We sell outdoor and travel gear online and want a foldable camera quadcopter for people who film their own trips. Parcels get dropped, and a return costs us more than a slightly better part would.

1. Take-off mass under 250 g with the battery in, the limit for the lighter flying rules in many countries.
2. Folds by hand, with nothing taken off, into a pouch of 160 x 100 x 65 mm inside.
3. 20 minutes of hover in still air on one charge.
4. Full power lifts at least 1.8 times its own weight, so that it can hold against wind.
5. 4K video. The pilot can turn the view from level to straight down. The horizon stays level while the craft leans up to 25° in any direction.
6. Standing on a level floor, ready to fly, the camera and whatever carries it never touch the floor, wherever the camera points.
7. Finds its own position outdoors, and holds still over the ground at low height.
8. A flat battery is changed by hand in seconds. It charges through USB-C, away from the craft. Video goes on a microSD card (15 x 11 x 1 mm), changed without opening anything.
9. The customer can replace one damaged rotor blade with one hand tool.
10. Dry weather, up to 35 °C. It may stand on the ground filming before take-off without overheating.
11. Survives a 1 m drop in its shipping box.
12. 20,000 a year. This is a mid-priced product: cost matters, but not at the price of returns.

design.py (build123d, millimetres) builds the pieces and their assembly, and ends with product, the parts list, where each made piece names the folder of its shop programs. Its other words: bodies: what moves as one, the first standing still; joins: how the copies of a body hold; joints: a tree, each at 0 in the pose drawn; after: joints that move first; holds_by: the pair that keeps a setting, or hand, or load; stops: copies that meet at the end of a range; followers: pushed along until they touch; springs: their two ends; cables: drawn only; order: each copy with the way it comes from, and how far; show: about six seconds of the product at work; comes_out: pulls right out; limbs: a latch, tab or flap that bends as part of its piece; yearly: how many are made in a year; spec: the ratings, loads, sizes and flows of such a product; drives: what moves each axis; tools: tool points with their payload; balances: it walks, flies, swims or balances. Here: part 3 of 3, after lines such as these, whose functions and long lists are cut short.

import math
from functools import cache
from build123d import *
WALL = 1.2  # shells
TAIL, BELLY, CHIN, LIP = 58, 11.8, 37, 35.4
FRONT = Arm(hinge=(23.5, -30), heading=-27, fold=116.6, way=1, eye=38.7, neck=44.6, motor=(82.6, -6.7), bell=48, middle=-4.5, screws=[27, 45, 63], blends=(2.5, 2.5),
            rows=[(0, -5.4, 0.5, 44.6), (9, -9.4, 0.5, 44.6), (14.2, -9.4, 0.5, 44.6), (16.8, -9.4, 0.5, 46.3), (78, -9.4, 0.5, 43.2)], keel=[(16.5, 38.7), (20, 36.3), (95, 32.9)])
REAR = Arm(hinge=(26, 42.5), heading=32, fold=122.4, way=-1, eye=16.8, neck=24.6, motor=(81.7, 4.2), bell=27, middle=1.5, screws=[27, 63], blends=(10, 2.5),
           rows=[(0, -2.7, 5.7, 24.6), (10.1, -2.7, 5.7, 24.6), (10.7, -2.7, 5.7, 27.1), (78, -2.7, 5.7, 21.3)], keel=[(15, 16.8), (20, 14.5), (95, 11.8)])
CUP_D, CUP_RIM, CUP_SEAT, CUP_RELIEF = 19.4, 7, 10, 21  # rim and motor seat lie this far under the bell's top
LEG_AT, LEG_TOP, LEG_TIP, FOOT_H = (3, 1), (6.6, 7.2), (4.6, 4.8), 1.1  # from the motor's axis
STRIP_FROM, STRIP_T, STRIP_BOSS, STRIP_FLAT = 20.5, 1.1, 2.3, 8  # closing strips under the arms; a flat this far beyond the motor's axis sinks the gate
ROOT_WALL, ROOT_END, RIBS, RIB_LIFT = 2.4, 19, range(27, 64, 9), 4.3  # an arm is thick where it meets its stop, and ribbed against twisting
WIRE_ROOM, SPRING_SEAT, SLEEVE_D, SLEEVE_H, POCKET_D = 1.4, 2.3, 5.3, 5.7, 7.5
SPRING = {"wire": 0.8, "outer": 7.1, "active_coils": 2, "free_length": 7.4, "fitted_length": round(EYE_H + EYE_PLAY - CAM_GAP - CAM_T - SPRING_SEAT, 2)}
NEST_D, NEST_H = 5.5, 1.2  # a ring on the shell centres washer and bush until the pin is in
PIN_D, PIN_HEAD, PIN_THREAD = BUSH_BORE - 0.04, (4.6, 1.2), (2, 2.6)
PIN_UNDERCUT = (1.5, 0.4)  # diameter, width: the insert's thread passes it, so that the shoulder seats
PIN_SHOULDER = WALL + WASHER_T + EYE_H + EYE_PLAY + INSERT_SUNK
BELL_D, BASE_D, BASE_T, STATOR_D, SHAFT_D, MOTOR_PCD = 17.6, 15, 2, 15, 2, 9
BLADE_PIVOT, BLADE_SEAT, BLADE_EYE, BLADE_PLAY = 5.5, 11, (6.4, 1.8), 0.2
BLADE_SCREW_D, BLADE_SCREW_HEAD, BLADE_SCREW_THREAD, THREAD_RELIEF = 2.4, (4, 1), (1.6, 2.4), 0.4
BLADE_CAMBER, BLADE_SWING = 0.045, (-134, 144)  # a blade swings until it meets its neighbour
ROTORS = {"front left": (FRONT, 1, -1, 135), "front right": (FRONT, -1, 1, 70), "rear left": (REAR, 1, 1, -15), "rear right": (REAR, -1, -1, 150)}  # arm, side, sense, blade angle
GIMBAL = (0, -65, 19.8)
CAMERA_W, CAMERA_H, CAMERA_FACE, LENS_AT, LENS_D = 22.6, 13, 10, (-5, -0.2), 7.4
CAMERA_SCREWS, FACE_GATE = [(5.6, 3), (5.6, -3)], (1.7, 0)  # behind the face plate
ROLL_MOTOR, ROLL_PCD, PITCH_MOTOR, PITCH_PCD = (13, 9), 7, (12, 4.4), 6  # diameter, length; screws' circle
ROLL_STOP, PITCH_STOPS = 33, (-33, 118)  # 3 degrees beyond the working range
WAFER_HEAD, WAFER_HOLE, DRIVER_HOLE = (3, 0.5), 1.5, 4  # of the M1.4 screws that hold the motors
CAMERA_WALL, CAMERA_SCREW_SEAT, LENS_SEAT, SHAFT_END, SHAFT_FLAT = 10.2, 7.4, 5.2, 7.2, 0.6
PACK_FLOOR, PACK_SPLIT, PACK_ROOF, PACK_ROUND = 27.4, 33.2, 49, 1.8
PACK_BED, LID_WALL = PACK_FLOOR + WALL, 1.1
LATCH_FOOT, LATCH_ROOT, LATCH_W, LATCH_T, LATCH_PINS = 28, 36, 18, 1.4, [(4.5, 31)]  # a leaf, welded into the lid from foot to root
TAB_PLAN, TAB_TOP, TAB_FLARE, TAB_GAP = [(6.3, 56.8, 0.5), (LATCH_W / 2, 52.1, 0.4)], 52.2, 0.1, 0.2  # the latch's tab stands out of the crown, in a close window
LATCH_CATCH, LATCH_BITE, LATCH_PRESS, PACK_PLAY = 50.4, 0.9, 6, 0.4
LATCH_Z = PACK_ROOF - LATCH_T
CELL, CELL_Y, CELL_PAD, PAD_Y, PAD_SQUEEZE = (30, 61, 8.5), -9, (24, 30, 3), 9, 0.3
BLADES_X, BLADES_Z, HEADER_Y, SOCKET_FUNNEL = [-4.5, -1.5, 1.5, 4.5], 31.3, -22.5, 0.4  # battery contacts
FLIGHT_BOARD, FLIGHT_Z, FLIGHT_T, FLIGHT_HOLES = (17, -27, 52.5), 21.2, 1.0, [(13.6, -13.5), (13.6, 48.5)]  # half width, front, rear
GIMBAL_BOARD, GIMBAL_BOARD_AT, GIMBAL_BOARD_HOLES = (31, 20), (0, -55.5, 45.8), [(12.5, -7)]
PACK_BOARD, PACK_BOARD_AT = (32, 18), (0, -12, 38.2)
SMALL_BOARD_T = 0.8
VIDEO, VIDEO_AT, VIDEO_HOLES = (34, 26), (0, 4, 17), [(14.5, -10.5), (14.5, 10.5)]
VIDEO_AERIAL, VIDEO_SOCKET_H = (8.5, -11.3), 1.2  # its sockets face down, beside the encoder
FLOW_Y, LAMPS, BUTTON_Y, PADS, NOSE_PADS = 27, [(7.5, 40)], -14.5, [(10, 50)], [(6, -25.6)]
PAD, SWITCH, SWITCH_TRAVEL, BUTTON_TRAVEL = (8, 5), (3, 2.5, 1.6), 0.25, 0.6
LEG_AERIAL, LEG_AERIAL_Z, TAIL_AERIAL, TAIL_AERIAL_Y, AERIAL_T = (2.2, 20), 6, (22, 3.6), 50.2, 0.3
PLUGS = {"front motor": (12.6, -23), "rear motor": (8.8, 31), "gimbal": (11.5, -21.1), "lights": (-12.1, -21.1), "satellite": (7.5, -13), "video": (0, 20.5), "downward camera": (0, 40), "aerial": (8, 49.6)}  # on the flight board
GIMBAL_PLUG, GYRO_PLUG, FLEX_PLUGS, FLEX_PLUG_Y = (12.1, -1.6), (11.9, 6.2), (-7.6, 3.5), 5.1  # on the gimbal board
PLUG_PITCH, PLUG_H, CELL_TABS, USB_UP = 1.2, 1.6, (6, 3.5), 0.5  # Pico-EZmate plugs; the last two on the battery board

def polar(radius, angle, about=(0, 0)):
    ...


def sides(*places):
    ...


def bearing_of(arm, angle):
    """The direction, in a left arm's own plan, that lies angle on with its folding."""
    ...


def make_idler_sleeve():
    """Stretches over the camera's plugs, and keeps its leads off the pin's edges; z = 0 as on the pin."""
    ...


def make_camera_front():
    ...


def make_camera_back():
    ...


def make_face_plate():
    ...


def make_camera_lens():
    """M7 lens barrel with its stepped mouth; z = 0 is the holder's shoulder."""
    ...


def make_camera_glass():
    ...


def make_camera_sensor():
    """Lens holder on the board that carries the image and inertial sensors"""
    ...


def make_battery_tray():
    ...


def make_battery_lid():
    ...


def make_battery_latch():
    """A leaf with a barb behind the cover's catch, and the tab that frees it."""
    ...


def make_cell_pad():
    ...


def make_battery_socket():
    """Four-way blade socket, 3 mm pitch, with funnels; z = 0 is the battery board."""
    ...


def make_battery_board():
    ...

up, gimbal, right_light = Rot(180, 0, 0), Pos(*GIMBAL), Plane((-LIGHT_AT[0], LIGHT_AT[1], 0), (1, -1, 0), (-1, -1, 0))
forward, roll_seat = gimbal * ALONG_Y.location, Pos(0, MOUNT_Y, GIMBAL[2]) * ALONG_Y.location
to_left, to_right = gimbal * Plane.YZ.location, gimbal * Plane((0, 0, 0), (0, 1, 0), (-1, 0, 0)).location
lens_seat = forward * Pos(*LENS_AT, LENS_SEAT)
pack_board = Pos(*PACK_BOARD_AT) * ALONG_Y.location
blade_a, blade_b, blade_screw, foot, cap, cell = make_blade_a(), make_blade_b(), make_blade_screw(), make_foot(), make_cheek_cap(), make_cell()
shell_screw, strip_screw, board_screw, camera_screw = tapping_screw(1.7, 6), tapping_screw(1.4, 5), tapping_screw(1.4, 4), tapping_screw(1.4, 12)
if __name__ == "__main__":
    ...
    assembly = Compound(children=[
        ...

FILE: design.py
        to_right * Pos(0, 0, CAMERA_WALL) * make_idler_sleeve(),  # Idler sleeve-1
        gimbal * make_camera_front(),  # Camera front-1
        gimbal * make_camera_back(),  # Camera back-1
        forward * Pos(0, 0, CAMERA_FACE - WALL) * make_face_plate(),  # Face plate-1
        lens_seat * make_camera_lens(),  # Camera lens-1
        lens_seat * make_camera_glass(),  # Camera glass-1
        lens_seat * make_camera_sensor(),  # Camera sensor-1
        *[forward * Pos(*at, CAMERA_SCREW_SEAT) * camera_screw for at in CAMERA_SCREWS],  # Camera screw
        Location() * make_battery_tray(),  # Battery tray-1
        Location() * make_battery_lid(),  # Battery lid-1
        Location() * make_battery_latch(),  # Battery latch-1
        *[Pos(0, CELL_Y, PACK_BED + k * CELL[2]) * cell for k in (0, 1)],  # Cell
        Pos(0, PAD_Y, PACK_BED + 2 * CELL[2]) * make_cell_pad(),  # Cell pad-1
        pack_board * make_battery_board(),  # Battery board-1
        pack_board * Pos(0, BLADES_Z - PACK_BOARD_AT[2], SMALL_BOARD_T) * make_battery_socket(),  # Battery socket-1
    ])


def named(piece, *numbers):
    return [f"{piece}-{n}" for n in numbers]


def made(name, material, finish):
    return {name: {"folder": name.lower().replace(" ", "_"), "material": material, "finish": finish}}


def tapped(d, pitch, places, z0, z1, male=False):
    return [{"male": male, "d": d, "pitch": pitch, "from": [*at, z0], "to": [*at, z1]} for at in places]


def micro(length):
    return {"bought": f"wafer head screw M1.4 x {length}, head {WAFER_HEAD[0]} x {WAFER_HEAD[1]}", "material": "steel", "finish": "blackened steel", "threads": tapped(1.4, 0.3, [(0, 0)], 0, -length, True)}


def put(copies, way, travel=25):
    return {"put": [copies] if isinstance(copies, str) else copies, "from": list(way), "travel": travel}


def parked(name):
    """Rotor and blades of one arm, laid along it for folding."""
    arm, side, _, angle = ROTORS[name]
    toward = 90 - side * (90 - arm.heading) + 180 + side * arm.way * 7
    return {f"{name} rotor": (toward - 90 - angle + 180) % 360 - 180, f"{name} blade 1": 92, f"{name} blade 2": -92}


PAINT, DARK, BLACK = "#a09c95 paint", "#48484b plastic", "#2b2b2d plastic"
ROTOR_MOTOR = "brushless outrunner motor 1504, 2300 KV, 7.4 V, 3.5 A peak, shaft 2"
ROLL_UNIT, PITCH_UNIT = "brushless gimbal motor 13 x 9 with Hall sensors, 5 V 0.3 A", "brushless gimbal motor 12 x 4.4 with Hall sensors, 5 V 0.25 A"
CAMERA_UNIT = "4K camera module, M7 lens, 110 degrees, 0.4 W, with an I2C inertial sensor on a lead of its own"
ROLL_HOLES, PITCH_HOLES = ([(0, pcd / 2), (0, -pcd / 2)] for pcd in (ROLL_PCD, PITCH_PCD))
UP, DOWN, AHEAD, ASTERN, LEFT, RIGHT = (0, 0, 1), (0, 0, -1), (0, -1, 0), (0, 1, 0), (1, 0, 0), (-1, 0, 0)
STRIPS = ["Left leg strip-1", "Right leg strip-1", "Rear left strip-1", "Rear right strip-1"]
STRIP_SCREWS = [named("Strip screw", *short) + named("Leg screw", *long) for short, long in (((1, 2, 3), (1, 2)), ((4, 5, 6), (3, 4)), ((7, 8), ()), ((9, 10), ()))]
BLADES = [named("Blade A", 1, 2), named("Blade B", 1, 2), named("Blade B", 3, 4), named("Blade A", 3, 4)]
CAMERA_MODULE = ["Camera lens-1", "Camera glass-1", "Camera sensor-1"]
IDLER = ["Idler bearing outer ring-1", "Idler bearing inner ring-1"]

bodies, joints, stops, followers, springs, drives, arm_groups = {"frame": ["Lower shell-1"]}, [], [], [], [], [], []
for k, (name, (arm, side, sense, angle)) in enumerate(ROTORS.items(), 1):
    link, hinge, axis = f"{name.capitalize()} arm-1", arm.at(side, 0, 0, arm.eye), arm.at(side, *arm.motor, arm.bell)
    fixed, turning = [f"Motor base-{k}", f"Motor stator-{k}", *named("Motor bearing", 2 * k - 1, 2 * k)], [f"Motor bell-{k}", f"Motor magnets-{k}"]
    motor_screws, feet = named("Motor screw", *((k,) if arm is FRONT else range(3 * k - 6, 3 * k - 3))), [f"Foot-{k}"] * (arm is FRONT)
    aerials = [f"Leg aerial-{k}"] * (arm is FRONT)
    bodies[f"{name} arm"] = [link, STRIPS[k - 1], *STRIP_SCREWS[k - 1], *fixed, *motor_screws, *feet, *aerials, f"Hinge spring-{k}", f"Hinge bush-{k}"]
    bodies[f"{name} cam"] = [f"Hinge cam-{k}"]
    bodies[f"{name} rotor"] = turning + named("Blade screw", 2 * k - 1, 2 * k)
    first = {**parked(name.replace("front", "rear")), name.replace("front", "rear") + " fold": REAR.fold} if arm is FRONT else {}
    joints += [
        {"name": f"{name} fold", "type": "hinge", "on": "frame", "moves": f"{name} arm", "at": hinge, "axis": [0, 0, side * arm.way], "range": [0, arm.fold],
         "after": {**first, **parked(name)}, "holds_by": [f"Hinge cam-{k}", "Top cover-1"], "lifted": True},
        {"name": f"{name} detent", "type": "slide", "on": f"{name} arm", "moves": f"{name} cam", "at": hinge, "axis": UP, "range": [-0.8, 0]},
        {"name": f"{name} rotor", "type": "hinge", "on": f"{name} arm", "moves": f"{name} rotor", "at": axis, "axis": UP}]
    for n, blade in enumerate(BLADES[k - 1], 1):
        bodies[f"{name} blade {n}"] = [blade]
        joints.append({"name": f"{name} blade {n}", "type": "hinge", "on": f"{name} rotor", "moves": f"{name} blade {n}", "at": axis + Vector(*polar(BLADE_PIVOT, angle + 180 * (n - 1))), "axis": UP,
                       "range": sorted(sense * end for end in BLADE_SWING)})
    stops += [{"joint": f"{name} fold", "at": at, "between": [link, shell]} for at, shell in ((0, "Lower shell-1"), (arm.fold, "Top cover-1" if arm is FRONT else "Lower shell-1"))]
    followers.append({"joint": f"{name} detent", "between": [f"Hinge cam-{k}", "Top cover-1"], "toward": 1})
    springs.append({"copy": f"Hinge spring-{k}", "from": [f"{name} arm", hinge + Vector(0, 0, SPRING_SEAT)], "to": [f"{name} cam", hinge + Vector(0, 0, SPRING_SEAT + SPRING["fitted_length"])]})
    drives.append({"joint": f"{name} rotor", "by": [f"Motor stator-{k}", f"Motor bell-{k}"], "rated": 0.009, "peak": 0.012, "speed": 72000})  # 4.15 mN m an ampere; hover takes 5.5 mN m at 8,400 rpm, twice the weight 11
    arm_groups += [{"group": f"{name} leg", "steps": [{"put": [STRIPS[k - 1]]}, put(aerial, UP, 40)]} for aerial in aerials]
    arm_groups.append({"group": f"{name} arm", "steps": [
        {"put": [link]}, put(fixed + turning, UP), put(motor_screws, DOWN), put(f"@{name} leg" if aerials else STRIPS[k - 1], DOWN), put(STRIP_SCREWS[k - 1], DOWN), *(put(foot, DOWN) for foot in feet),
        *(put(f"Hinge {piece}-{k}", UP) for piece in ("spring", "cam", "bush"))]})

bodies["yoke"] = ["Yoke-1", "Roll rotor-1", "Pitch stator-1", IDLER[0], *named("Cheek cap", 1, 2), *named("Yoke screw", 1, 2), *named("Pitch motor screw", 1, 2)]
bodies["camera"] = ["Camera front-1", "Camera back-1", "Face plate-1", *CAMERA_MODULE, "Pitch rotor-1", "Idler pin-1", "Idler sleeve-1", IDLER[1], *named("Camera screw", 1, 2)]
bodies["button"], bodies["plunger"] = ["Power button-1"], ["Switch plunger-1"]
stops += [{"joint": "power button", "at": at, "between": ["Power button-1", other]} for at, other in ((0, "Belly cover-1"), (BUTTON_TRAVEL, "Power switch-1"))]
stops += [{"joint": "gimbal roll", "at": s * ROLL_STOP, "between": ["Yoke-1", "Gimbal hanger-1"]} for s in (-1, 1)]
stops += [{"joint": "gimbal pitch", "at": at, "between": ["Camera front-1", "Yoke-1"]} for at in PITCH_STOPS]
followers.append({"joint": "power switch", "between": ["Switch plunger-1", "Power button-1"], "toward": -1})
bodies["battery"] = ["Battery tray-1", "Battery lid-1", "Battery latch-1", *named("Cell", 1, 2), "Cell pad-1", "Battery board-1", "Battery socket-1"]


def lead(d, finish, *runs):
    """A cable through runs of (body, points); at each point it heads from the one before toward the one after."""
    spots = [(body, Vector(point)) for body, points in runs for point in points]
    through = []
    for k, (body, point) in enumerate(spots):
        way = sum((step.normalized() for step in (point - spots[max(k - 1, 0)][1], spots[min(k + 1, len(spots) - 1)][1] - point) if step.length), Vector())
        through.append([body, [round(v, 2) for v in point], [round(v, 3) for v in way.normalized()]])
    return {"d": d, "finish": finish, "through": through}


def cores(d, finishes, apart, *runs):
    """Leads side by side, one for each finish."""
    middle = (len(finishes) - 1) / 2
    return [lead(d, finish, *((body, [Vector(point) + Vector(apart) * (k - middle) for point in points]) for body, points in runs)) for k, finish in enumerate(finishes)]


def down_arm(arm, side, k, radius, height):
    """Lead k, from the cup to the hinge: under the ribs in a bundle of two by two, through the root, then round the pin and out of the window."""
    column, layer, bend, leave = k % 2, k // 2, 6.65 - radius, 100
    points = [(u, arm.middle - arm.way * (2 + 0.72 * column), arm.under(u) + STRIP_BOSS + 0.5 + 0.72 * layer) for u in (arm.screws[-1] + 2, arm.screws[-1] - 3, 45, arm.screws[0] - 1)]
    points += [(u, arm.middle - arm.way * (0.72 * column + 0.3), arm.eye + 0.5 + 0.72 * layer) for u in (ROOT_END, 12.5)]
    points += [(*polar(bend, bearing_of(arm, a), (radius + bend, -arm.way * 0.4)), arm.eye + height) for a in (-90, -135)]
    points += [(*polar(radius, bearing_of(arm, a)), arm.eye + height) for a in (0, 35, 70, leave)]
    points.append((*polar(6.4, bearing_of(arm, leave + math.degrees(math.acos(radius / 6.4)))), arm.eye + height))
    return [arm.at(side, *point) for point in points]


def plugged(name, way, shift=0.0, under=True):
    """The last two points of a lead that leaves its plug on the flight board along way."""
    (x, y), z = PLUGS[name], FLIGHT_Z - PLUG_H / 2 if under else FLIGHT_Z + FLIGHT_T + PLUG_H / 2
    return [(x + shift + way[0] * out, y + way[1] * out, z) for out in (3.8, 2.3)]


def level(*points):
    """Points (x, y) about the gimbal, at the height of its axes."""
    return [Vector(GIMBAL) + Vector(point) for point in points]


def handed(side, *points):
    return [(side * x, y, z) for x, y, z in points]


# Rails: 7.4 V from the two cells through the battery board's protector (it opens from 50 A, on a short) and 20 A fuse and the blade header, 5 A in hover and 15 A at most;
#   5 V, 2 A from the flight board's converter; 3.3 V, 0.6 A from its regulator, and from another on the gimbal board.
# Rotors: one sensorless driver each on the flight board (8 A peak), set up over I2C, its sense strapped; three fine-stranded 28 AWG leads in FEP, 0.7 across, through arm and hinge, 3.5 A at most.
#   All four motors are wired alike. Their leads are longest with the arm open, and hang in a loop between hinge and plug.
# Gimbal motors: two three-phase drivers on the gimbal board (1.3 A), an 8-way flex each, which also brings back the Hall signals.
# Camera: a bundle of micro-coaxial wires to the video module, whose two aerials stand in the legs, and a 4-way lead from its gyro to the gimbal board.
# Gimbal board, video module, satellite module and downward camera: supply and serial line from the flight board, one lead each.
#   The downward camera's lies in a loop on the belly cover, so that it is plugged with the cover held beside the hatch.
# Nose lights: 5 V, switched by a transistor on the flight board. There are no brakes, fans or stop button: the handset stops the rotors.
SUPPLY, FLEX, PHASES = ("red rubber", "black rubber"), ("#c8781e plastic",) * 3, ("black plastic", "red plastic", "yellow plastic")
cables = []
for name, (arm, side, _, _) in ROTORS.items():
    u, v, seat = arm.motor[0], (arm.motor[1] + arm.middle) / 2, arm.bell - CUP_SEAT
    for k, finish in enumerate(PHASES[::-side]):
        across, shift = v - arm.way * 0.8 * (k - 1), PLUG_PITCH * (1 - k)
        start = [arm.at(side, u - back, across, seat + z) for back, z in ((6, 3), (6.2, 0.9), (7.4, -1.4), (10, -2), (12.5, -1.7))]
        if arm is FRONT:
            inboard = [(16.2, -23.8 + 0.6 * shift, 38.6 + 0.2 * shift), (13 + 0.3 * shift, -23.4 + 0.6 * shift, 35.5), (15.4 + 0.7 * shift, -25.2, 31.5), (16.4 + 0.7 * shift, -28.6, 28.5), (14 + shift, -29.2, 24.6),
                       *plugged("front motor", AHEAD, shift, under=False)]
        else:
            inboard = [(18.4, 35.4 - 0.6 * shift, 17.1), (15.6, 31.6 - 0.6 * shift, 15.6), (12, 31.4 - 0.6 * shift, 14.2), (9.6 + 0.7 * shift, 34.4, 15), (8.8 + shift, 36.6, 18), *plugged("rear motor", ASTERN, shift)]
        cables.append(lead(0.7, finish, (f"{name} arm", start + down_arm(arm, side, k, NEST_D / 2 + 1.8 - 0.7 * k, 0.38)), ("frame", handed(side, *inboard))))
    if arm is FRONT:
        a, b = (p + q for p, q in zip(arm.motor, LEG_AT))
        start = [arm.at(side, *point) for point in ((a + 1.4, b, 25), (a + 0.8, b, 29), (a + 0.2, b - 0.2, 33.4), (a - 1.8, b - 0.5, 35.8), (u - 3.6, b - 0.5, 35.9), (u - 6.5, b - 0.5, 35.5), (u - 10, b - 0.6, 35.3), (u - 13.5, b - 1.2, 36.4))]
        socket = Vector(VIDEO_AT) + Vector(*VIDEO_AERIAL, -VIDEO_SOCKET_H - 0.3)
        inboard = handed(side, (15.6, -23.8, 40), (10.4, -24.6, 38), (8.4, -28, 32), (7.5, -29.4, 24), (7.5, -28, 18), (7.5, -23, 16.2), (8, -14, 15.5), tuple(socket))
        cables.append(lead(0.6, "grey rubber", (f"{name} arm", start + down_arm(arm, side, 3, NEST_D / 2 + 1.1, 1.07)), ("frame", inboard)))
for side in (1, -1):
    shift = (side + 0.5) * PLUG_PITCH
    x = PLUGS["lights"][0] + shift
    cables += cores(0.5, SUPPLY, (0.4, 0.2, 0.3), ("frame", handed(side, (15.6, -70.8, 44.4), (14.9, -68.6, 46), (17.6, -64.6, 48.2), (22, -60, 48), (22.6, -50, 47.6), (21, -42, 46.8), (15.4, -35, 43), (13.8, -31.6, 36))
                                                   + [(x + side, -31, 25), (x, -29, 20.9), *plugged("lights", AHEAD, shift)]))
GIMBAL_LEAD, GYRO_LEAD = (Vector(GIMBAL_BOARD_AT) + Vector(x + 2.3, y, SMALL_BOARD_T + PLUG_H / 2) for x, y in (GIMBAL_PLUG, GYRO_PLUG))
IN_CAMERA, IN_CHEEK = level((-4, -0.7), (-6.5, -0.4), (-10, -1), (-13.4, -1)), level((-15.9, 0.9), (-16.8, 3.8), (-16.4, 7.4), (-14.8, 11.6), (-14.1, 15.5), (-12.4, 20.5))
FLOW_LOOP = [(0, 5, 17.4), (-0.6, 7, 16.8), (-2.8, 8, 15.4), (-5, 6, 14.4), (-5.2, 0, 14.2), (-3.4, -5.4, 14.2), (-5.8, -7.4, 14.4), (-8.2, -5.4, 14.8), (-7.6, 1, 15.8), (-6.4, 5.4, 16.2), (-4.4, 7, 17.8), (-1.8, 7.2, 19.4)]
cables += [
    *cores(0.3, FLEX, (0, 0.1, 0.3), ("camera", IN_CAMERA), ("yoke", IN_CHEEK),
           ("frame", [(-10.4, -41, 17), (-10, -37, 17), (-10, -35.5, 24), (-9.8, -35.3, 36), (-9, -34.4, 39.2), (-7, -32, 39.8), (-5, -30, 36), (-4, -29.6, 22), (-4.4, -27.5, 17.6), (-5.6, -21, 16.4), (-5.8, -14, 16.2), (-3.5, -10.5, 15.3), (-2, -8, 15.35)])),
    *cores(0.3, SUPPLY, (0, 0, 0.32), *((body, [point + Vector(0, 0, 1) for point in points]) for body, points in (("camera", IN_CAMERA), ("yoke", IN_CHEEK))),
           ("frame", [(-10.5, -41, 18.2), (-10, -37.8, 18.2), (-10, -36.6, 23), (-10, -38.4, 29), (-9.2, -42.4, 33.6), (-5, -44, 38), (-1.5, -43.4, 42), (2, -42.6, 45.2), (9, -42.6, 45.6), (14.4, -43.6, 46.4), (16.6, -46.6, 47.3), GYRO_LEAD + Vector(1.4, 0.3), GYRO_LEAD])),
    *cores(0.3, FLEX, (0.2, 0, 0.25), ("yoke", level((13.6, 6), (14, 9), (14.2, 12.6), (14, 15.5), (12.4, 20.5))),
           ("frame", [(10.4, -41, 17.6), (10, -37.2, 17.4), (10, -35.8, 23), (10, -38.2, 29), (9.2, -42.4, 33.6), (5, -43.6, 39), (4.6, -43.7, 44), (4.2, -44.2, 46.6), (FLEX_PLUGS[1], -46, 47.4)])),
    *cores(0.3, FLEX, (0.32, 0, 0), ("frame", [(0, -41, 26.3), (0, -41, 30), (-1.4, -41.8, 34), (-4.2, -43, 39), (-4.6, -43.4, 44), (-6, -43.8, 46.6), (FLEX_PLUGS[0], -46, 47.4)])),
    *cores(0.6, SUPPLY, (0.5, -0.4, 0), ("frame", [GIMBAL_LEAD, GIMBAL_LEAD + Vector(1.5, 0.4, 0.1), (17, -53, 48.6), (16.8, -47, 48.8), (15, -40, 46.6), (12.6, -34, 41.6), (11.4, -30.4, 34), (11, -30.2, 24), (11.3, -28.6, 20.9),
                                                   *plugged("gimbal", AHEAD)])),
    *cores(0.5, SUPPLY, (0.4, -0.35, 0), ("frame", [(8, -24, 48.8), (11, -23.6, 49.4), (12.8, -23.2, 47), (10.5, -24, 42.8), (5, -28, 35), (3.5, -29.2, 24), (3.4, -27.4, 18.8), (3, -20, 18.4), (2.4, -15.4, 18.8),
                                                    *plugged("satellite", RIGHT)])),
    *cores(0.6, SUPPLY, (0.5, -0.4, 0), ("frame", [(-5, 14.6, 18.8), (-2, 14.6, 19.4), *plugged("video", AHEAD)])),
    *cores(0.5, SUPPLY, (0, 0, 0.6), ("frame", [(x, FLOW_Y + y, z) for x, y, z in FLOW_LOOP] + plugged("downward camera", AHEAD))),
    lead(0.6, "grey rubber", ("frame", [(*PLUGS["aerial"], 23.2), (10, 52.6, 23.3), (11.6, 54.4, 21), (11, 53.6, 16.5), (6, 50.8, 14.2), (0, TAIL_AERIAL_Y, BELLY + WALL + 0.6)])),
    *[lead(0.3, "nickel", ("battery", [(x, CELL_Y, PACK_BOARD_AT[2] + z), (x, PACK_BOARD_AT[1], PACK_BOARD_AT[2] + z)])) for x, z in sides(CELL_TABS, (CELL_TABS[0], -CELL_TABS[1]))],
]


product = {
    "name": "Folding camera quadcopter",
    "yearly": 20000,
    "balances": True,
    "pieces": {
        **{k: v for name in ("Lower shell", "Top cover", "Belly cover", "Front left arm", "Front right arm", "Rear left arm", "Rear right arm", "Left leg strip", "Right leg strip",
                             "Rear left strip", "Rear right strip", "Battery tray", "Battery lid", "Battery latch") for k, v in made(name, "PC-ABS", PAINT).items()},
        **{k: v for name in ("Middle frame", "Left light surround", "Right light surround", "Gimbal mount", "Gimbal hanger", "Yoke", "Camera front", "Camera back") for k, v in made(name, "PC-ABS", BLACK).items()},
        **made("Cheek cap", "PC-ABS", DARK), **made("Face plate", "PC-ABS", "#5c5c5f plastic"),
        **made("Left light lens", "PC", "#2ee6f5 plastic"), **made("Right light lens", "PC", "#2ee6f5 plastic"), **made("Lamp lens", "PC", "clear"), **made("Power button", "PC", "clear"),
        **made("Blade A", "PA6-GF30", DARK), **made("Blade B", "PA6-GF30", DARK), **made("Hinge cam", "acetal (POM)", "white plastic"),
        **made("Foot", "rubber", "black rubber"), **made("Damper", "silicone", "grey rubber"), **made("Cell pad", "foam", "black foam"),
        **made("Hinge spring", "spring steel", "steel"), **made("Hinge bush", "brass C360", "brass"),
        **made("Idler pin", "aluminium 6061-T6", "aluminium"), **made("Heat spreader", "aluminium 6063-T6", "black anodised"),
        **{k: v for name in ("Flight board", "Gimbal board", "Battery board", "Light board") for k, v in made(name, "FR4", "green").items()},
        "Hinge pin": {"folder": "hinge_pin", "material": "cold-heading steel C10C", "finish": "nickel", "threads": tapped(PIN_THREAD[0], 0.4, [(0, 0)], -PIN_SHOULDER - PIN_UNDERCUT[1], -PIN_SHOULDER - PIN_THREAD[1], True)},
        "Blade screw": {"folder": "blade_screw", "material": "cold-heading steel C10C", "finish": "blackened steel",  # black zinc
                        "threads": tapped(BLADE_SCREW_THREAD[0], 0.35, [(0, 0)], -BLADE_EYE[1] - BLADE_PLAY, -BLADE_EYE[1] - BLADE_PLAY - BLADE_SCREW_THREAD[1], True)},
        "Motor base": {"bought": ROTOR_MOTOR, "material": "aluminium", "finish": "black anodised", "grams": 0.9, "threads": tapped(1.6, 0.35, [polar(MOTOR_PCD / 2, a) for a in (0, 120, 240)], 0, BASE_T)},
        "Motor stator": {"bought": ROTOR_MOTOR, "material": "copper on silicon steel", "finish": "copper", "grams": 3.9},
        "Motor bearing": {"bought": ROTOR_MOTOR, "material": "bearing steel", "finish": "steel", "grams": 0.2},
        "Motor bell": {"bought": ROTOR_MOTOR, "material": "aluminium and steel", "finish": "#606164 paint", "grams": 2.5, "threads": tapped(BLADE_SCREW_THREAD[0], 0.35, sides((BLADE_PIVOT, 0)), BLADE_SEAT - THREAD_RELIEF, BLADE_SEAT - BLADE_SCREW_THREAD[1])},
        "Motor magnets": {"bought": ROTOR_MOTOR, "material": "NdFeB", "finish": "nickel", "grams": 1.1},
        "Roll stator": {"bought": ROLL_UNIT, "material": "copper on silicon steel", "finish": BLACK, "grams": 3, "threads": tapped(1.4, 0.3, ROLL_HOLES, 0, 1.4)},
        "Roll rotor": {"bought": ROLL_UNIT, "material": "aluminium and steel", "finish": "black anodised", "grams": 2.4, "threads": tapped(1.4, 0.3, ROLL_HOLES, ROLL_MOTOR[1], ROLL_MOTOR[1] - 2.3)},
        "Pitch stator": {"bought": PITCH_UNIT, "material": "copper on silicon steel", "finish": "copper", "grams": 1.5, "threads": tapped(1.4, 0.3, PITCH_HOLES, 0, 1.6)},
        "Pitch rotor": {"bought": PITCH_UNIT, "material": "steel", "finish": "steel", "grams": 1.2},
        **{f"Idler bearing {ring} ring": {"bought": "ball bearing MR106, 6 x 10 x 2.5", "material": "bearing steel", "finish": "steel", "grams": grams} for ring, grams in (("outer", 0.35), ("inner", 0.25))},
        "Idler sleeve": {"bought": "silicone sleeving, 4 bore, 0.4 wall", "material": "silicone", "finish": "white rubber", "grams": 0.04},
        "Camera lens": {"bought": CAMERA_UNIT, "material": "aluminium and glass", "finish": "#8b8b90 paint", "grams": 0.7},
        "Camera glass": {"bought": CAMERA_UNIT, "material": "glass", "finish": "#4a4878 plastic", "grams": 0.05},
        "Camera sensor": {"bought": CAMERA_UNIT, "material": "FR4", "finish": "black plastic", "grams": 0.9},
        "Video module": {"bought": "4K video module with 5 GHz Wi-Fi and microSD socket, 5 V 1.5 W", "material": "FR4", "finish": "blue plastic", "grams": 5},
        "Satellite module": {"bought": "GNSS module with 15 mm patch and compass, 5 V 0.15 W", "material": "ceramic", "finish": "#c9b48c plastic", "grams": 5},
        "Downward camera": {"bought": "optical flow camera module with its own regulator, 5 V 0.15 W", "material": "FR4", "finish": "black plastic", "grams": 0.7},
        "Cell": {"bought": "lithium polymer pouch cell 853061, 3.7 V, 1600 mAh, 15 C", "material": "lithium polymer", "finish": "aluminium", "grams": 31.5},
        "Battery header": {"bought": "blade header, 4 ways, 3 mm pitch, 10 A a blade", "material": "PA6 and brass", "finish": "black plastic", "grams": 1.2},
        "Battery socket": {"bought": "blade socket, 4 ways, 3 mm pitch, 10 A a blade", "material": "PA6 and brass", "finish": "black plastic", "grams": 0.6},
        **{name: {"bought": "tact switch 3 x 2.5 x 1.6, 12 V 50 mA", "material": "PA6 and steel", "finish": "black plastic", "grams": 0.02} for name in ("Power switch", "Switch plunger")},
        "Leg aerial": {"bought": "printed dipole antenna, 5 GHz, with coaxial lead", "material": "copper on polyimide", "finish": "black plastic", "grams": 0.04},
        "Tail aerial": {"bought": "printed dipole antenna, 2.4 GHz, with coaxial lead", "material": "copper on polyimide", "finish": "black plastic", "grams": 0.08},
        "Hinge washer": {"bought": "ptfe washer M6, 6 x 12 x 0.5, carbon filled", "material": "PTFE", "finish": "black plastic", "grams": 0.09},
        "Hinge insert": {"bought": "INSERT M2x3"}, "Belly pad": {"bought": f"FOOT {PAD[0]}x{PAD[1]}"}, "Motor screw": {"bought": "ISO7045 M1.6x3"}, "Leg screw": {"bought": "ISO7045 M1.6x5"},
        "Shell screw": {"bought": "TAPPING 1.7x6"}, "Hanger screw": {"bought": "TAPPING 1.7x6"}, "Strip screw": {"bought": "TAPPING 1.4x5"}, "Cover screw": {"bought": "TAPPING 1.4x5"},
        "Board screw": {"bought": "TAPPING 1.4x4"}, "Camera screw": {"bought": "TAPPING 1.4x12"},
        "Roll motor screw": micro(3), "Pitch motor screw": micro(2.5), "Yoke screw": micro(4),
    },
    "bodies": bodies,
    "joins": [
        *[[f"Hinge insert-{k}", "Top cover-1", "press"] for k in range(1, 5)],  # knurled, and melted in with a hot tip
        *[[f"Hinge bush-{k}", f"{name.capitalize()} arm-1", "press"] for k, name in enumerate(ROTORS, 1)],
        *[[f"{piece}-{k}", STRIPS[k - 1], "glue"] for piece in ("Foot", "Leg aerial") for k in (1, 2)],
        *[[f"{hand} light lens-1", f"{hand} light surround-1", "glue"] for hand in ("Left", "Right")],
        *[[copy, "Lower shell-1", "glue"] for copy in ("Tail aerial-1", *named("Belly pad", 1, 2))],  # self-adhesive
        *[[copy, "Belly cover-1", "glue"] for copy in ("Downward camera-1", *named("Lamp lens", 1, 2), *named("Belly pad", 3, 4))],
        *[[f"Damper-{k}", other, "snap"] for k in range(1, 5) for other in ("Lower shell-1", "Gimbal mount-1")],
        *[[f"Cheek cap-{k}", "Yoke-1", "glue"] for k in (1, 2)],
        ["Battery header-1", "Flight board-1", "solder"], ["Power switch-1", "Flight board-1", "solder"], ["Battery socket-1", "Battery board-1", "solder"],
        ["Heat spreader-1", "Video module-1", "glue"], ["Satellite module-1", "Middle frame-1", "glue"],  # thermal tape and foam tape
        [IDLER[0], "Yoke-1", "glue"], ["Idler pin-1", IDLER[1], "glue"], ["Idler sleeve-1", "Idler pin-1", "glue"], ["Pitch rotor-1", "Camera back-1", "glue"],
        ["Camera sensor-1", "Camera front-1", "glue"], ["Camera lens-1", "Camera front-1", "glue"], ["Camera glass-1", "Camera lens-1", "glue"],
        ["Face plate-1", "Camera front-1", "glue"],  # double-sided tape, so that it lifts off the screws
        ["Battery lid-1", "Battery tray-1", "weld"],  # ultrasonic, with the horn on the tray's floor and the rims masked from the paint
        ["Battery latch-1", "Battery lid-1", "weld"],  # ultrasonic, at its foot, before the pack is closed
        ["Cell-1", "Battery tray-1", "glue"], ["Cell-2", "Cell-1", "glue"], ["Cell pad-1", "Cell-2", "glue"],  # double-sided tape
    ],
    "joints": joints + [
        {"name": "gimbal roll", "type": "hinge", "on": "frame", "moves": "yoke", "at": GIMBAL, "axis": ASTERN, "range": [-ROLL_STOP, ROLL_STOP]},
        {"name": "gimbal pitch", "type": "hinge", "on": "yoke", "moves": "camera", "at": GIMBAL, "axis": LEFT, "range": list(PITCH_STOPS)},
        {"name": "battery", "type": "slide", "on": "frame", "moves": "battery", "at": [0, 0, PACK_SPLIT], "axis": ASTERN, "range": [0, 80], "comes_out": True,
         "after": {"latch": LATCH_PRESS}, "holds_by": ["Battery latch-1", "Top cover-1"]},
        *[{"name": name, "type": "slide", "on": "frame", "moves": body, "at": [0, BUTTON_Y, FLIGHT_Z], "axis": UP, "range": [0, travel]}
          for name, body, travel in (("power button", "button", BUTTON_TRAVEL), ("power switch", "plunger", SWITCH_TRAVEL))],
    ],
    "limbs": [{"name": "latch", "of": "Battery latch-1", "box": [[-TAB_PLAN[1][0] - 0.5, LATCH_ROOT, LATCH_Z - 0.2], [TAB_PLAN[1][0] + 0.5, TAB_PLAN[0][1] + 0.5, TAB_TOP + 1]],
               "at": [0, LATCH_ROOT, PACK_ROOF - LATCH_T / 2], "axis": RIGHT, "range": [0, LATCH_PRESS]}],  # it bends along its length, and ends on the tray's post
    "stops": stops, "followers": followers, "springs": springs, "cables": cables,

    "drives": drives + [
        {"joint": "gimbal roll", "by": ["Roll stator-1", "Roll rotor-1"], "rated": 0.003, "peak": 0.005, "speed": 100},
        {"joint": "gimbal pitch", "by": ["Pitch stator-1", "Pitch rotor-1"], "rated": 0.001, "peak": 0.002, "speed": 100},
    ],
    "tools": [{"on": "Camera glass-1", "at": [LENS_AT[0], GIMBAL[1] - CAMERA_FACE, GIMBAL[2] + LENS_AT[1]], "payload_kg": 0}],  # it carries nothing but its camera
    "order": [  # hinge pins, blade screws and every screw that goes into a motor carry a dry nylon locking patch; liquid threadlocker cracks PC-ABS
        *arm_groups,
        {"group": "video", "steps": [{"put": ["Video module-1"]}, put("Heat spreader-1", DOWN)]},
        {"group": "flight board", "steps": [{"put": ["Flight board-1"]}, put("Battery header-1", UP), put(["Power switch-1", "Switch plunger-1"], DOWN)]},
        {"group": "mount", "steps": [{"put": ["Gimbal mount-1"]}, put("Gimbal board-1", UP), put(named("Board screw", 5, 6), UP)]},
        {"group": "camera front", "steps": [{"put": ["Camera front-1"]}, put(CAMERA_MODULE, ASTERN)]},
        {"group": "gimbal", "steps": [
            {"put": ["Yoke-1"]}, put(["Roll stator-1", "Roll rotor-1"], ASTERN), put(named("Yoke screw", 1, 2), AHEAD, 40),
            put(["Pitch stator-1", "Pitch rotor-1"], LEFT), put(named("Pitch motor screw", 1, 2), RIGHT, 40), put(IDLER, RIGHT), put("Idler pin-1", LEFT, 8),
            {"put": ["Camera back-1"], "path": [[0, 4, 0], [0, 0, -30]]},
            put("@camera front", AHEAD, 40), put(named("Camera screw", 1, 2), AHEAD), put("Face plate-1", AHEAD),  # its two plugs go first, through the idler pin and the open cheek
            put("Idler sleeve-1", RIGHT), put("Gimbal hanger-1", ASTERN), put(named("Roll motor screw", 1, 2), ASTERN), put("Cheek cap-1", LEFT), put("Cheek cap-2", RIGHT)]},
        *[{"group": f"{hand} light", "steps": [{"put": [f"{hand} light surround-1"]}, put(f"{hand} light lens-1", (-side, 1, 0))]} for hand, side in (("Left", 1), ("Right", -1))],
        {"group": "cover", "steps": [{"put": ["Top cover-1"]}, put(named("Hinge insert", 1, 2, 3, 4), DOWN)]},
        {"group": "battery board", "steps": [{"put": ["Battery board-1"]}, put("Battery socket-1", AHEAD)]},
        {"group": "cells", "steps": [{"put": ["Cell-1"]}, put("Cell-2", UP), put("Cell pad-1", UP)]},
        {"group": "battery lid", "steps": [{"put": ["Battery lid-1"]}, put("Battery latch-1", UP)]},
        {"group": "battery", "steps": [{"put": ["Battery tray-1"]}, put(["@cells", "@battery board"], UP), put("@battery lid", UP)]},  # the tabs are welded to the board beforehand, lying flat
        {"group": "belly cover", "steps": [{"put": ["Belly cover-1"]}, put(["Downward camera-1", *named("Lamp lens", 1, 2), "Power button-1"], UP)]},
        {"put": ["Lower shell-1"]},
        put("Tail aerial-1", UP, 50),
        put("@video", UP, 50), put(named("Board screw", 1, 2, 3, 4), UP, 50),
        put(named("Damper", 1, 2, 3, 4), UP), put("@mount", UP, 50),
        put("@flight board", UP, 50), put("Middle frame-1", UP, 50), put(named("Shell screw", 1, 2, 3, 4), UP, 50), put("Satellite module-1", UP),
        put("@gimbal", DOWN, 50), put(named("Hanger screw", 1, 2), UP),  # its flexes and gyro lead are plugged from above
        put(named("Light board", 1, 2), UP), put("@Left light", UP), put("@Right light", UP),
        put(named("Hinge washer", 1, 2, 3, 4), UP, 40), *[put(f"@{name} arm", UP, 60) for name in ROTORS],  # and so are the front motors
        put("@cover", UP, 40), put(named("Hinge pin", 1, 2, 3, 4), DOWN, 50), put(named("Shell screw", 5, 6), DOWN, 50),
        put("@belly cover", DOWN), put(named("Cover screw", *range(1, 7)), DOWN), put(named("Belly pad", 1, 2, 3, 4), DOWN),  # first, every other lead is plugged through the hatch
        put([blade for two in BLADES for blade in two], UP), put(named("Blade screw", *range(1, 9)), UP),
        put("@battery", ASTERN, 90),
    ],
    "show": [
        {"move": {k: v for name in ROTORS for k, v in parked(name).items()}, "seconds": 0.5},
        {"move": {"rear left fold": REAR.fold, "rear right fold": REAR.fold}, "seconds": 0.6},
        {"move": {"front left fold": FRONT.fold, "front right fold": FRONT.fold}, "seconds": 0.6},
        {"move": {"front left fold": 0, "front right fold": 0}, "seconds": 0.6},
        {"move": {"rear left fold": 0, "rear right fold": 0}, "seconds": 0.6},
        {"move": {k: 0 for name in ROTORS for k in parked(name)}, "seconds": 0.4},
        {"move": {"power button": BUTTON_TRAVEL}, "seconds": 0.1}, {"move": {"power button": 0}, "light": True, "seconds": 0.1},
        *[{"move": {**{f"{name} rotor": sense * 720 * k for name, (_, _, sense, _) in ROTORS.items()}, "gimbal roll": roll, "gimbal pitch": pitch}, "seconds": 0.9, "steady": True}
          for k, (roll, pitch) in enumerate(((25, 20), (-25, 90), (0, 0)), 1)],
    ],
    "spec": {"grams": 249, "size": [None, None, 56], "volts": 7.4, "watts": 36, "run_hours": 0.33},  # in hover; full throttle lifts twice the weight
}
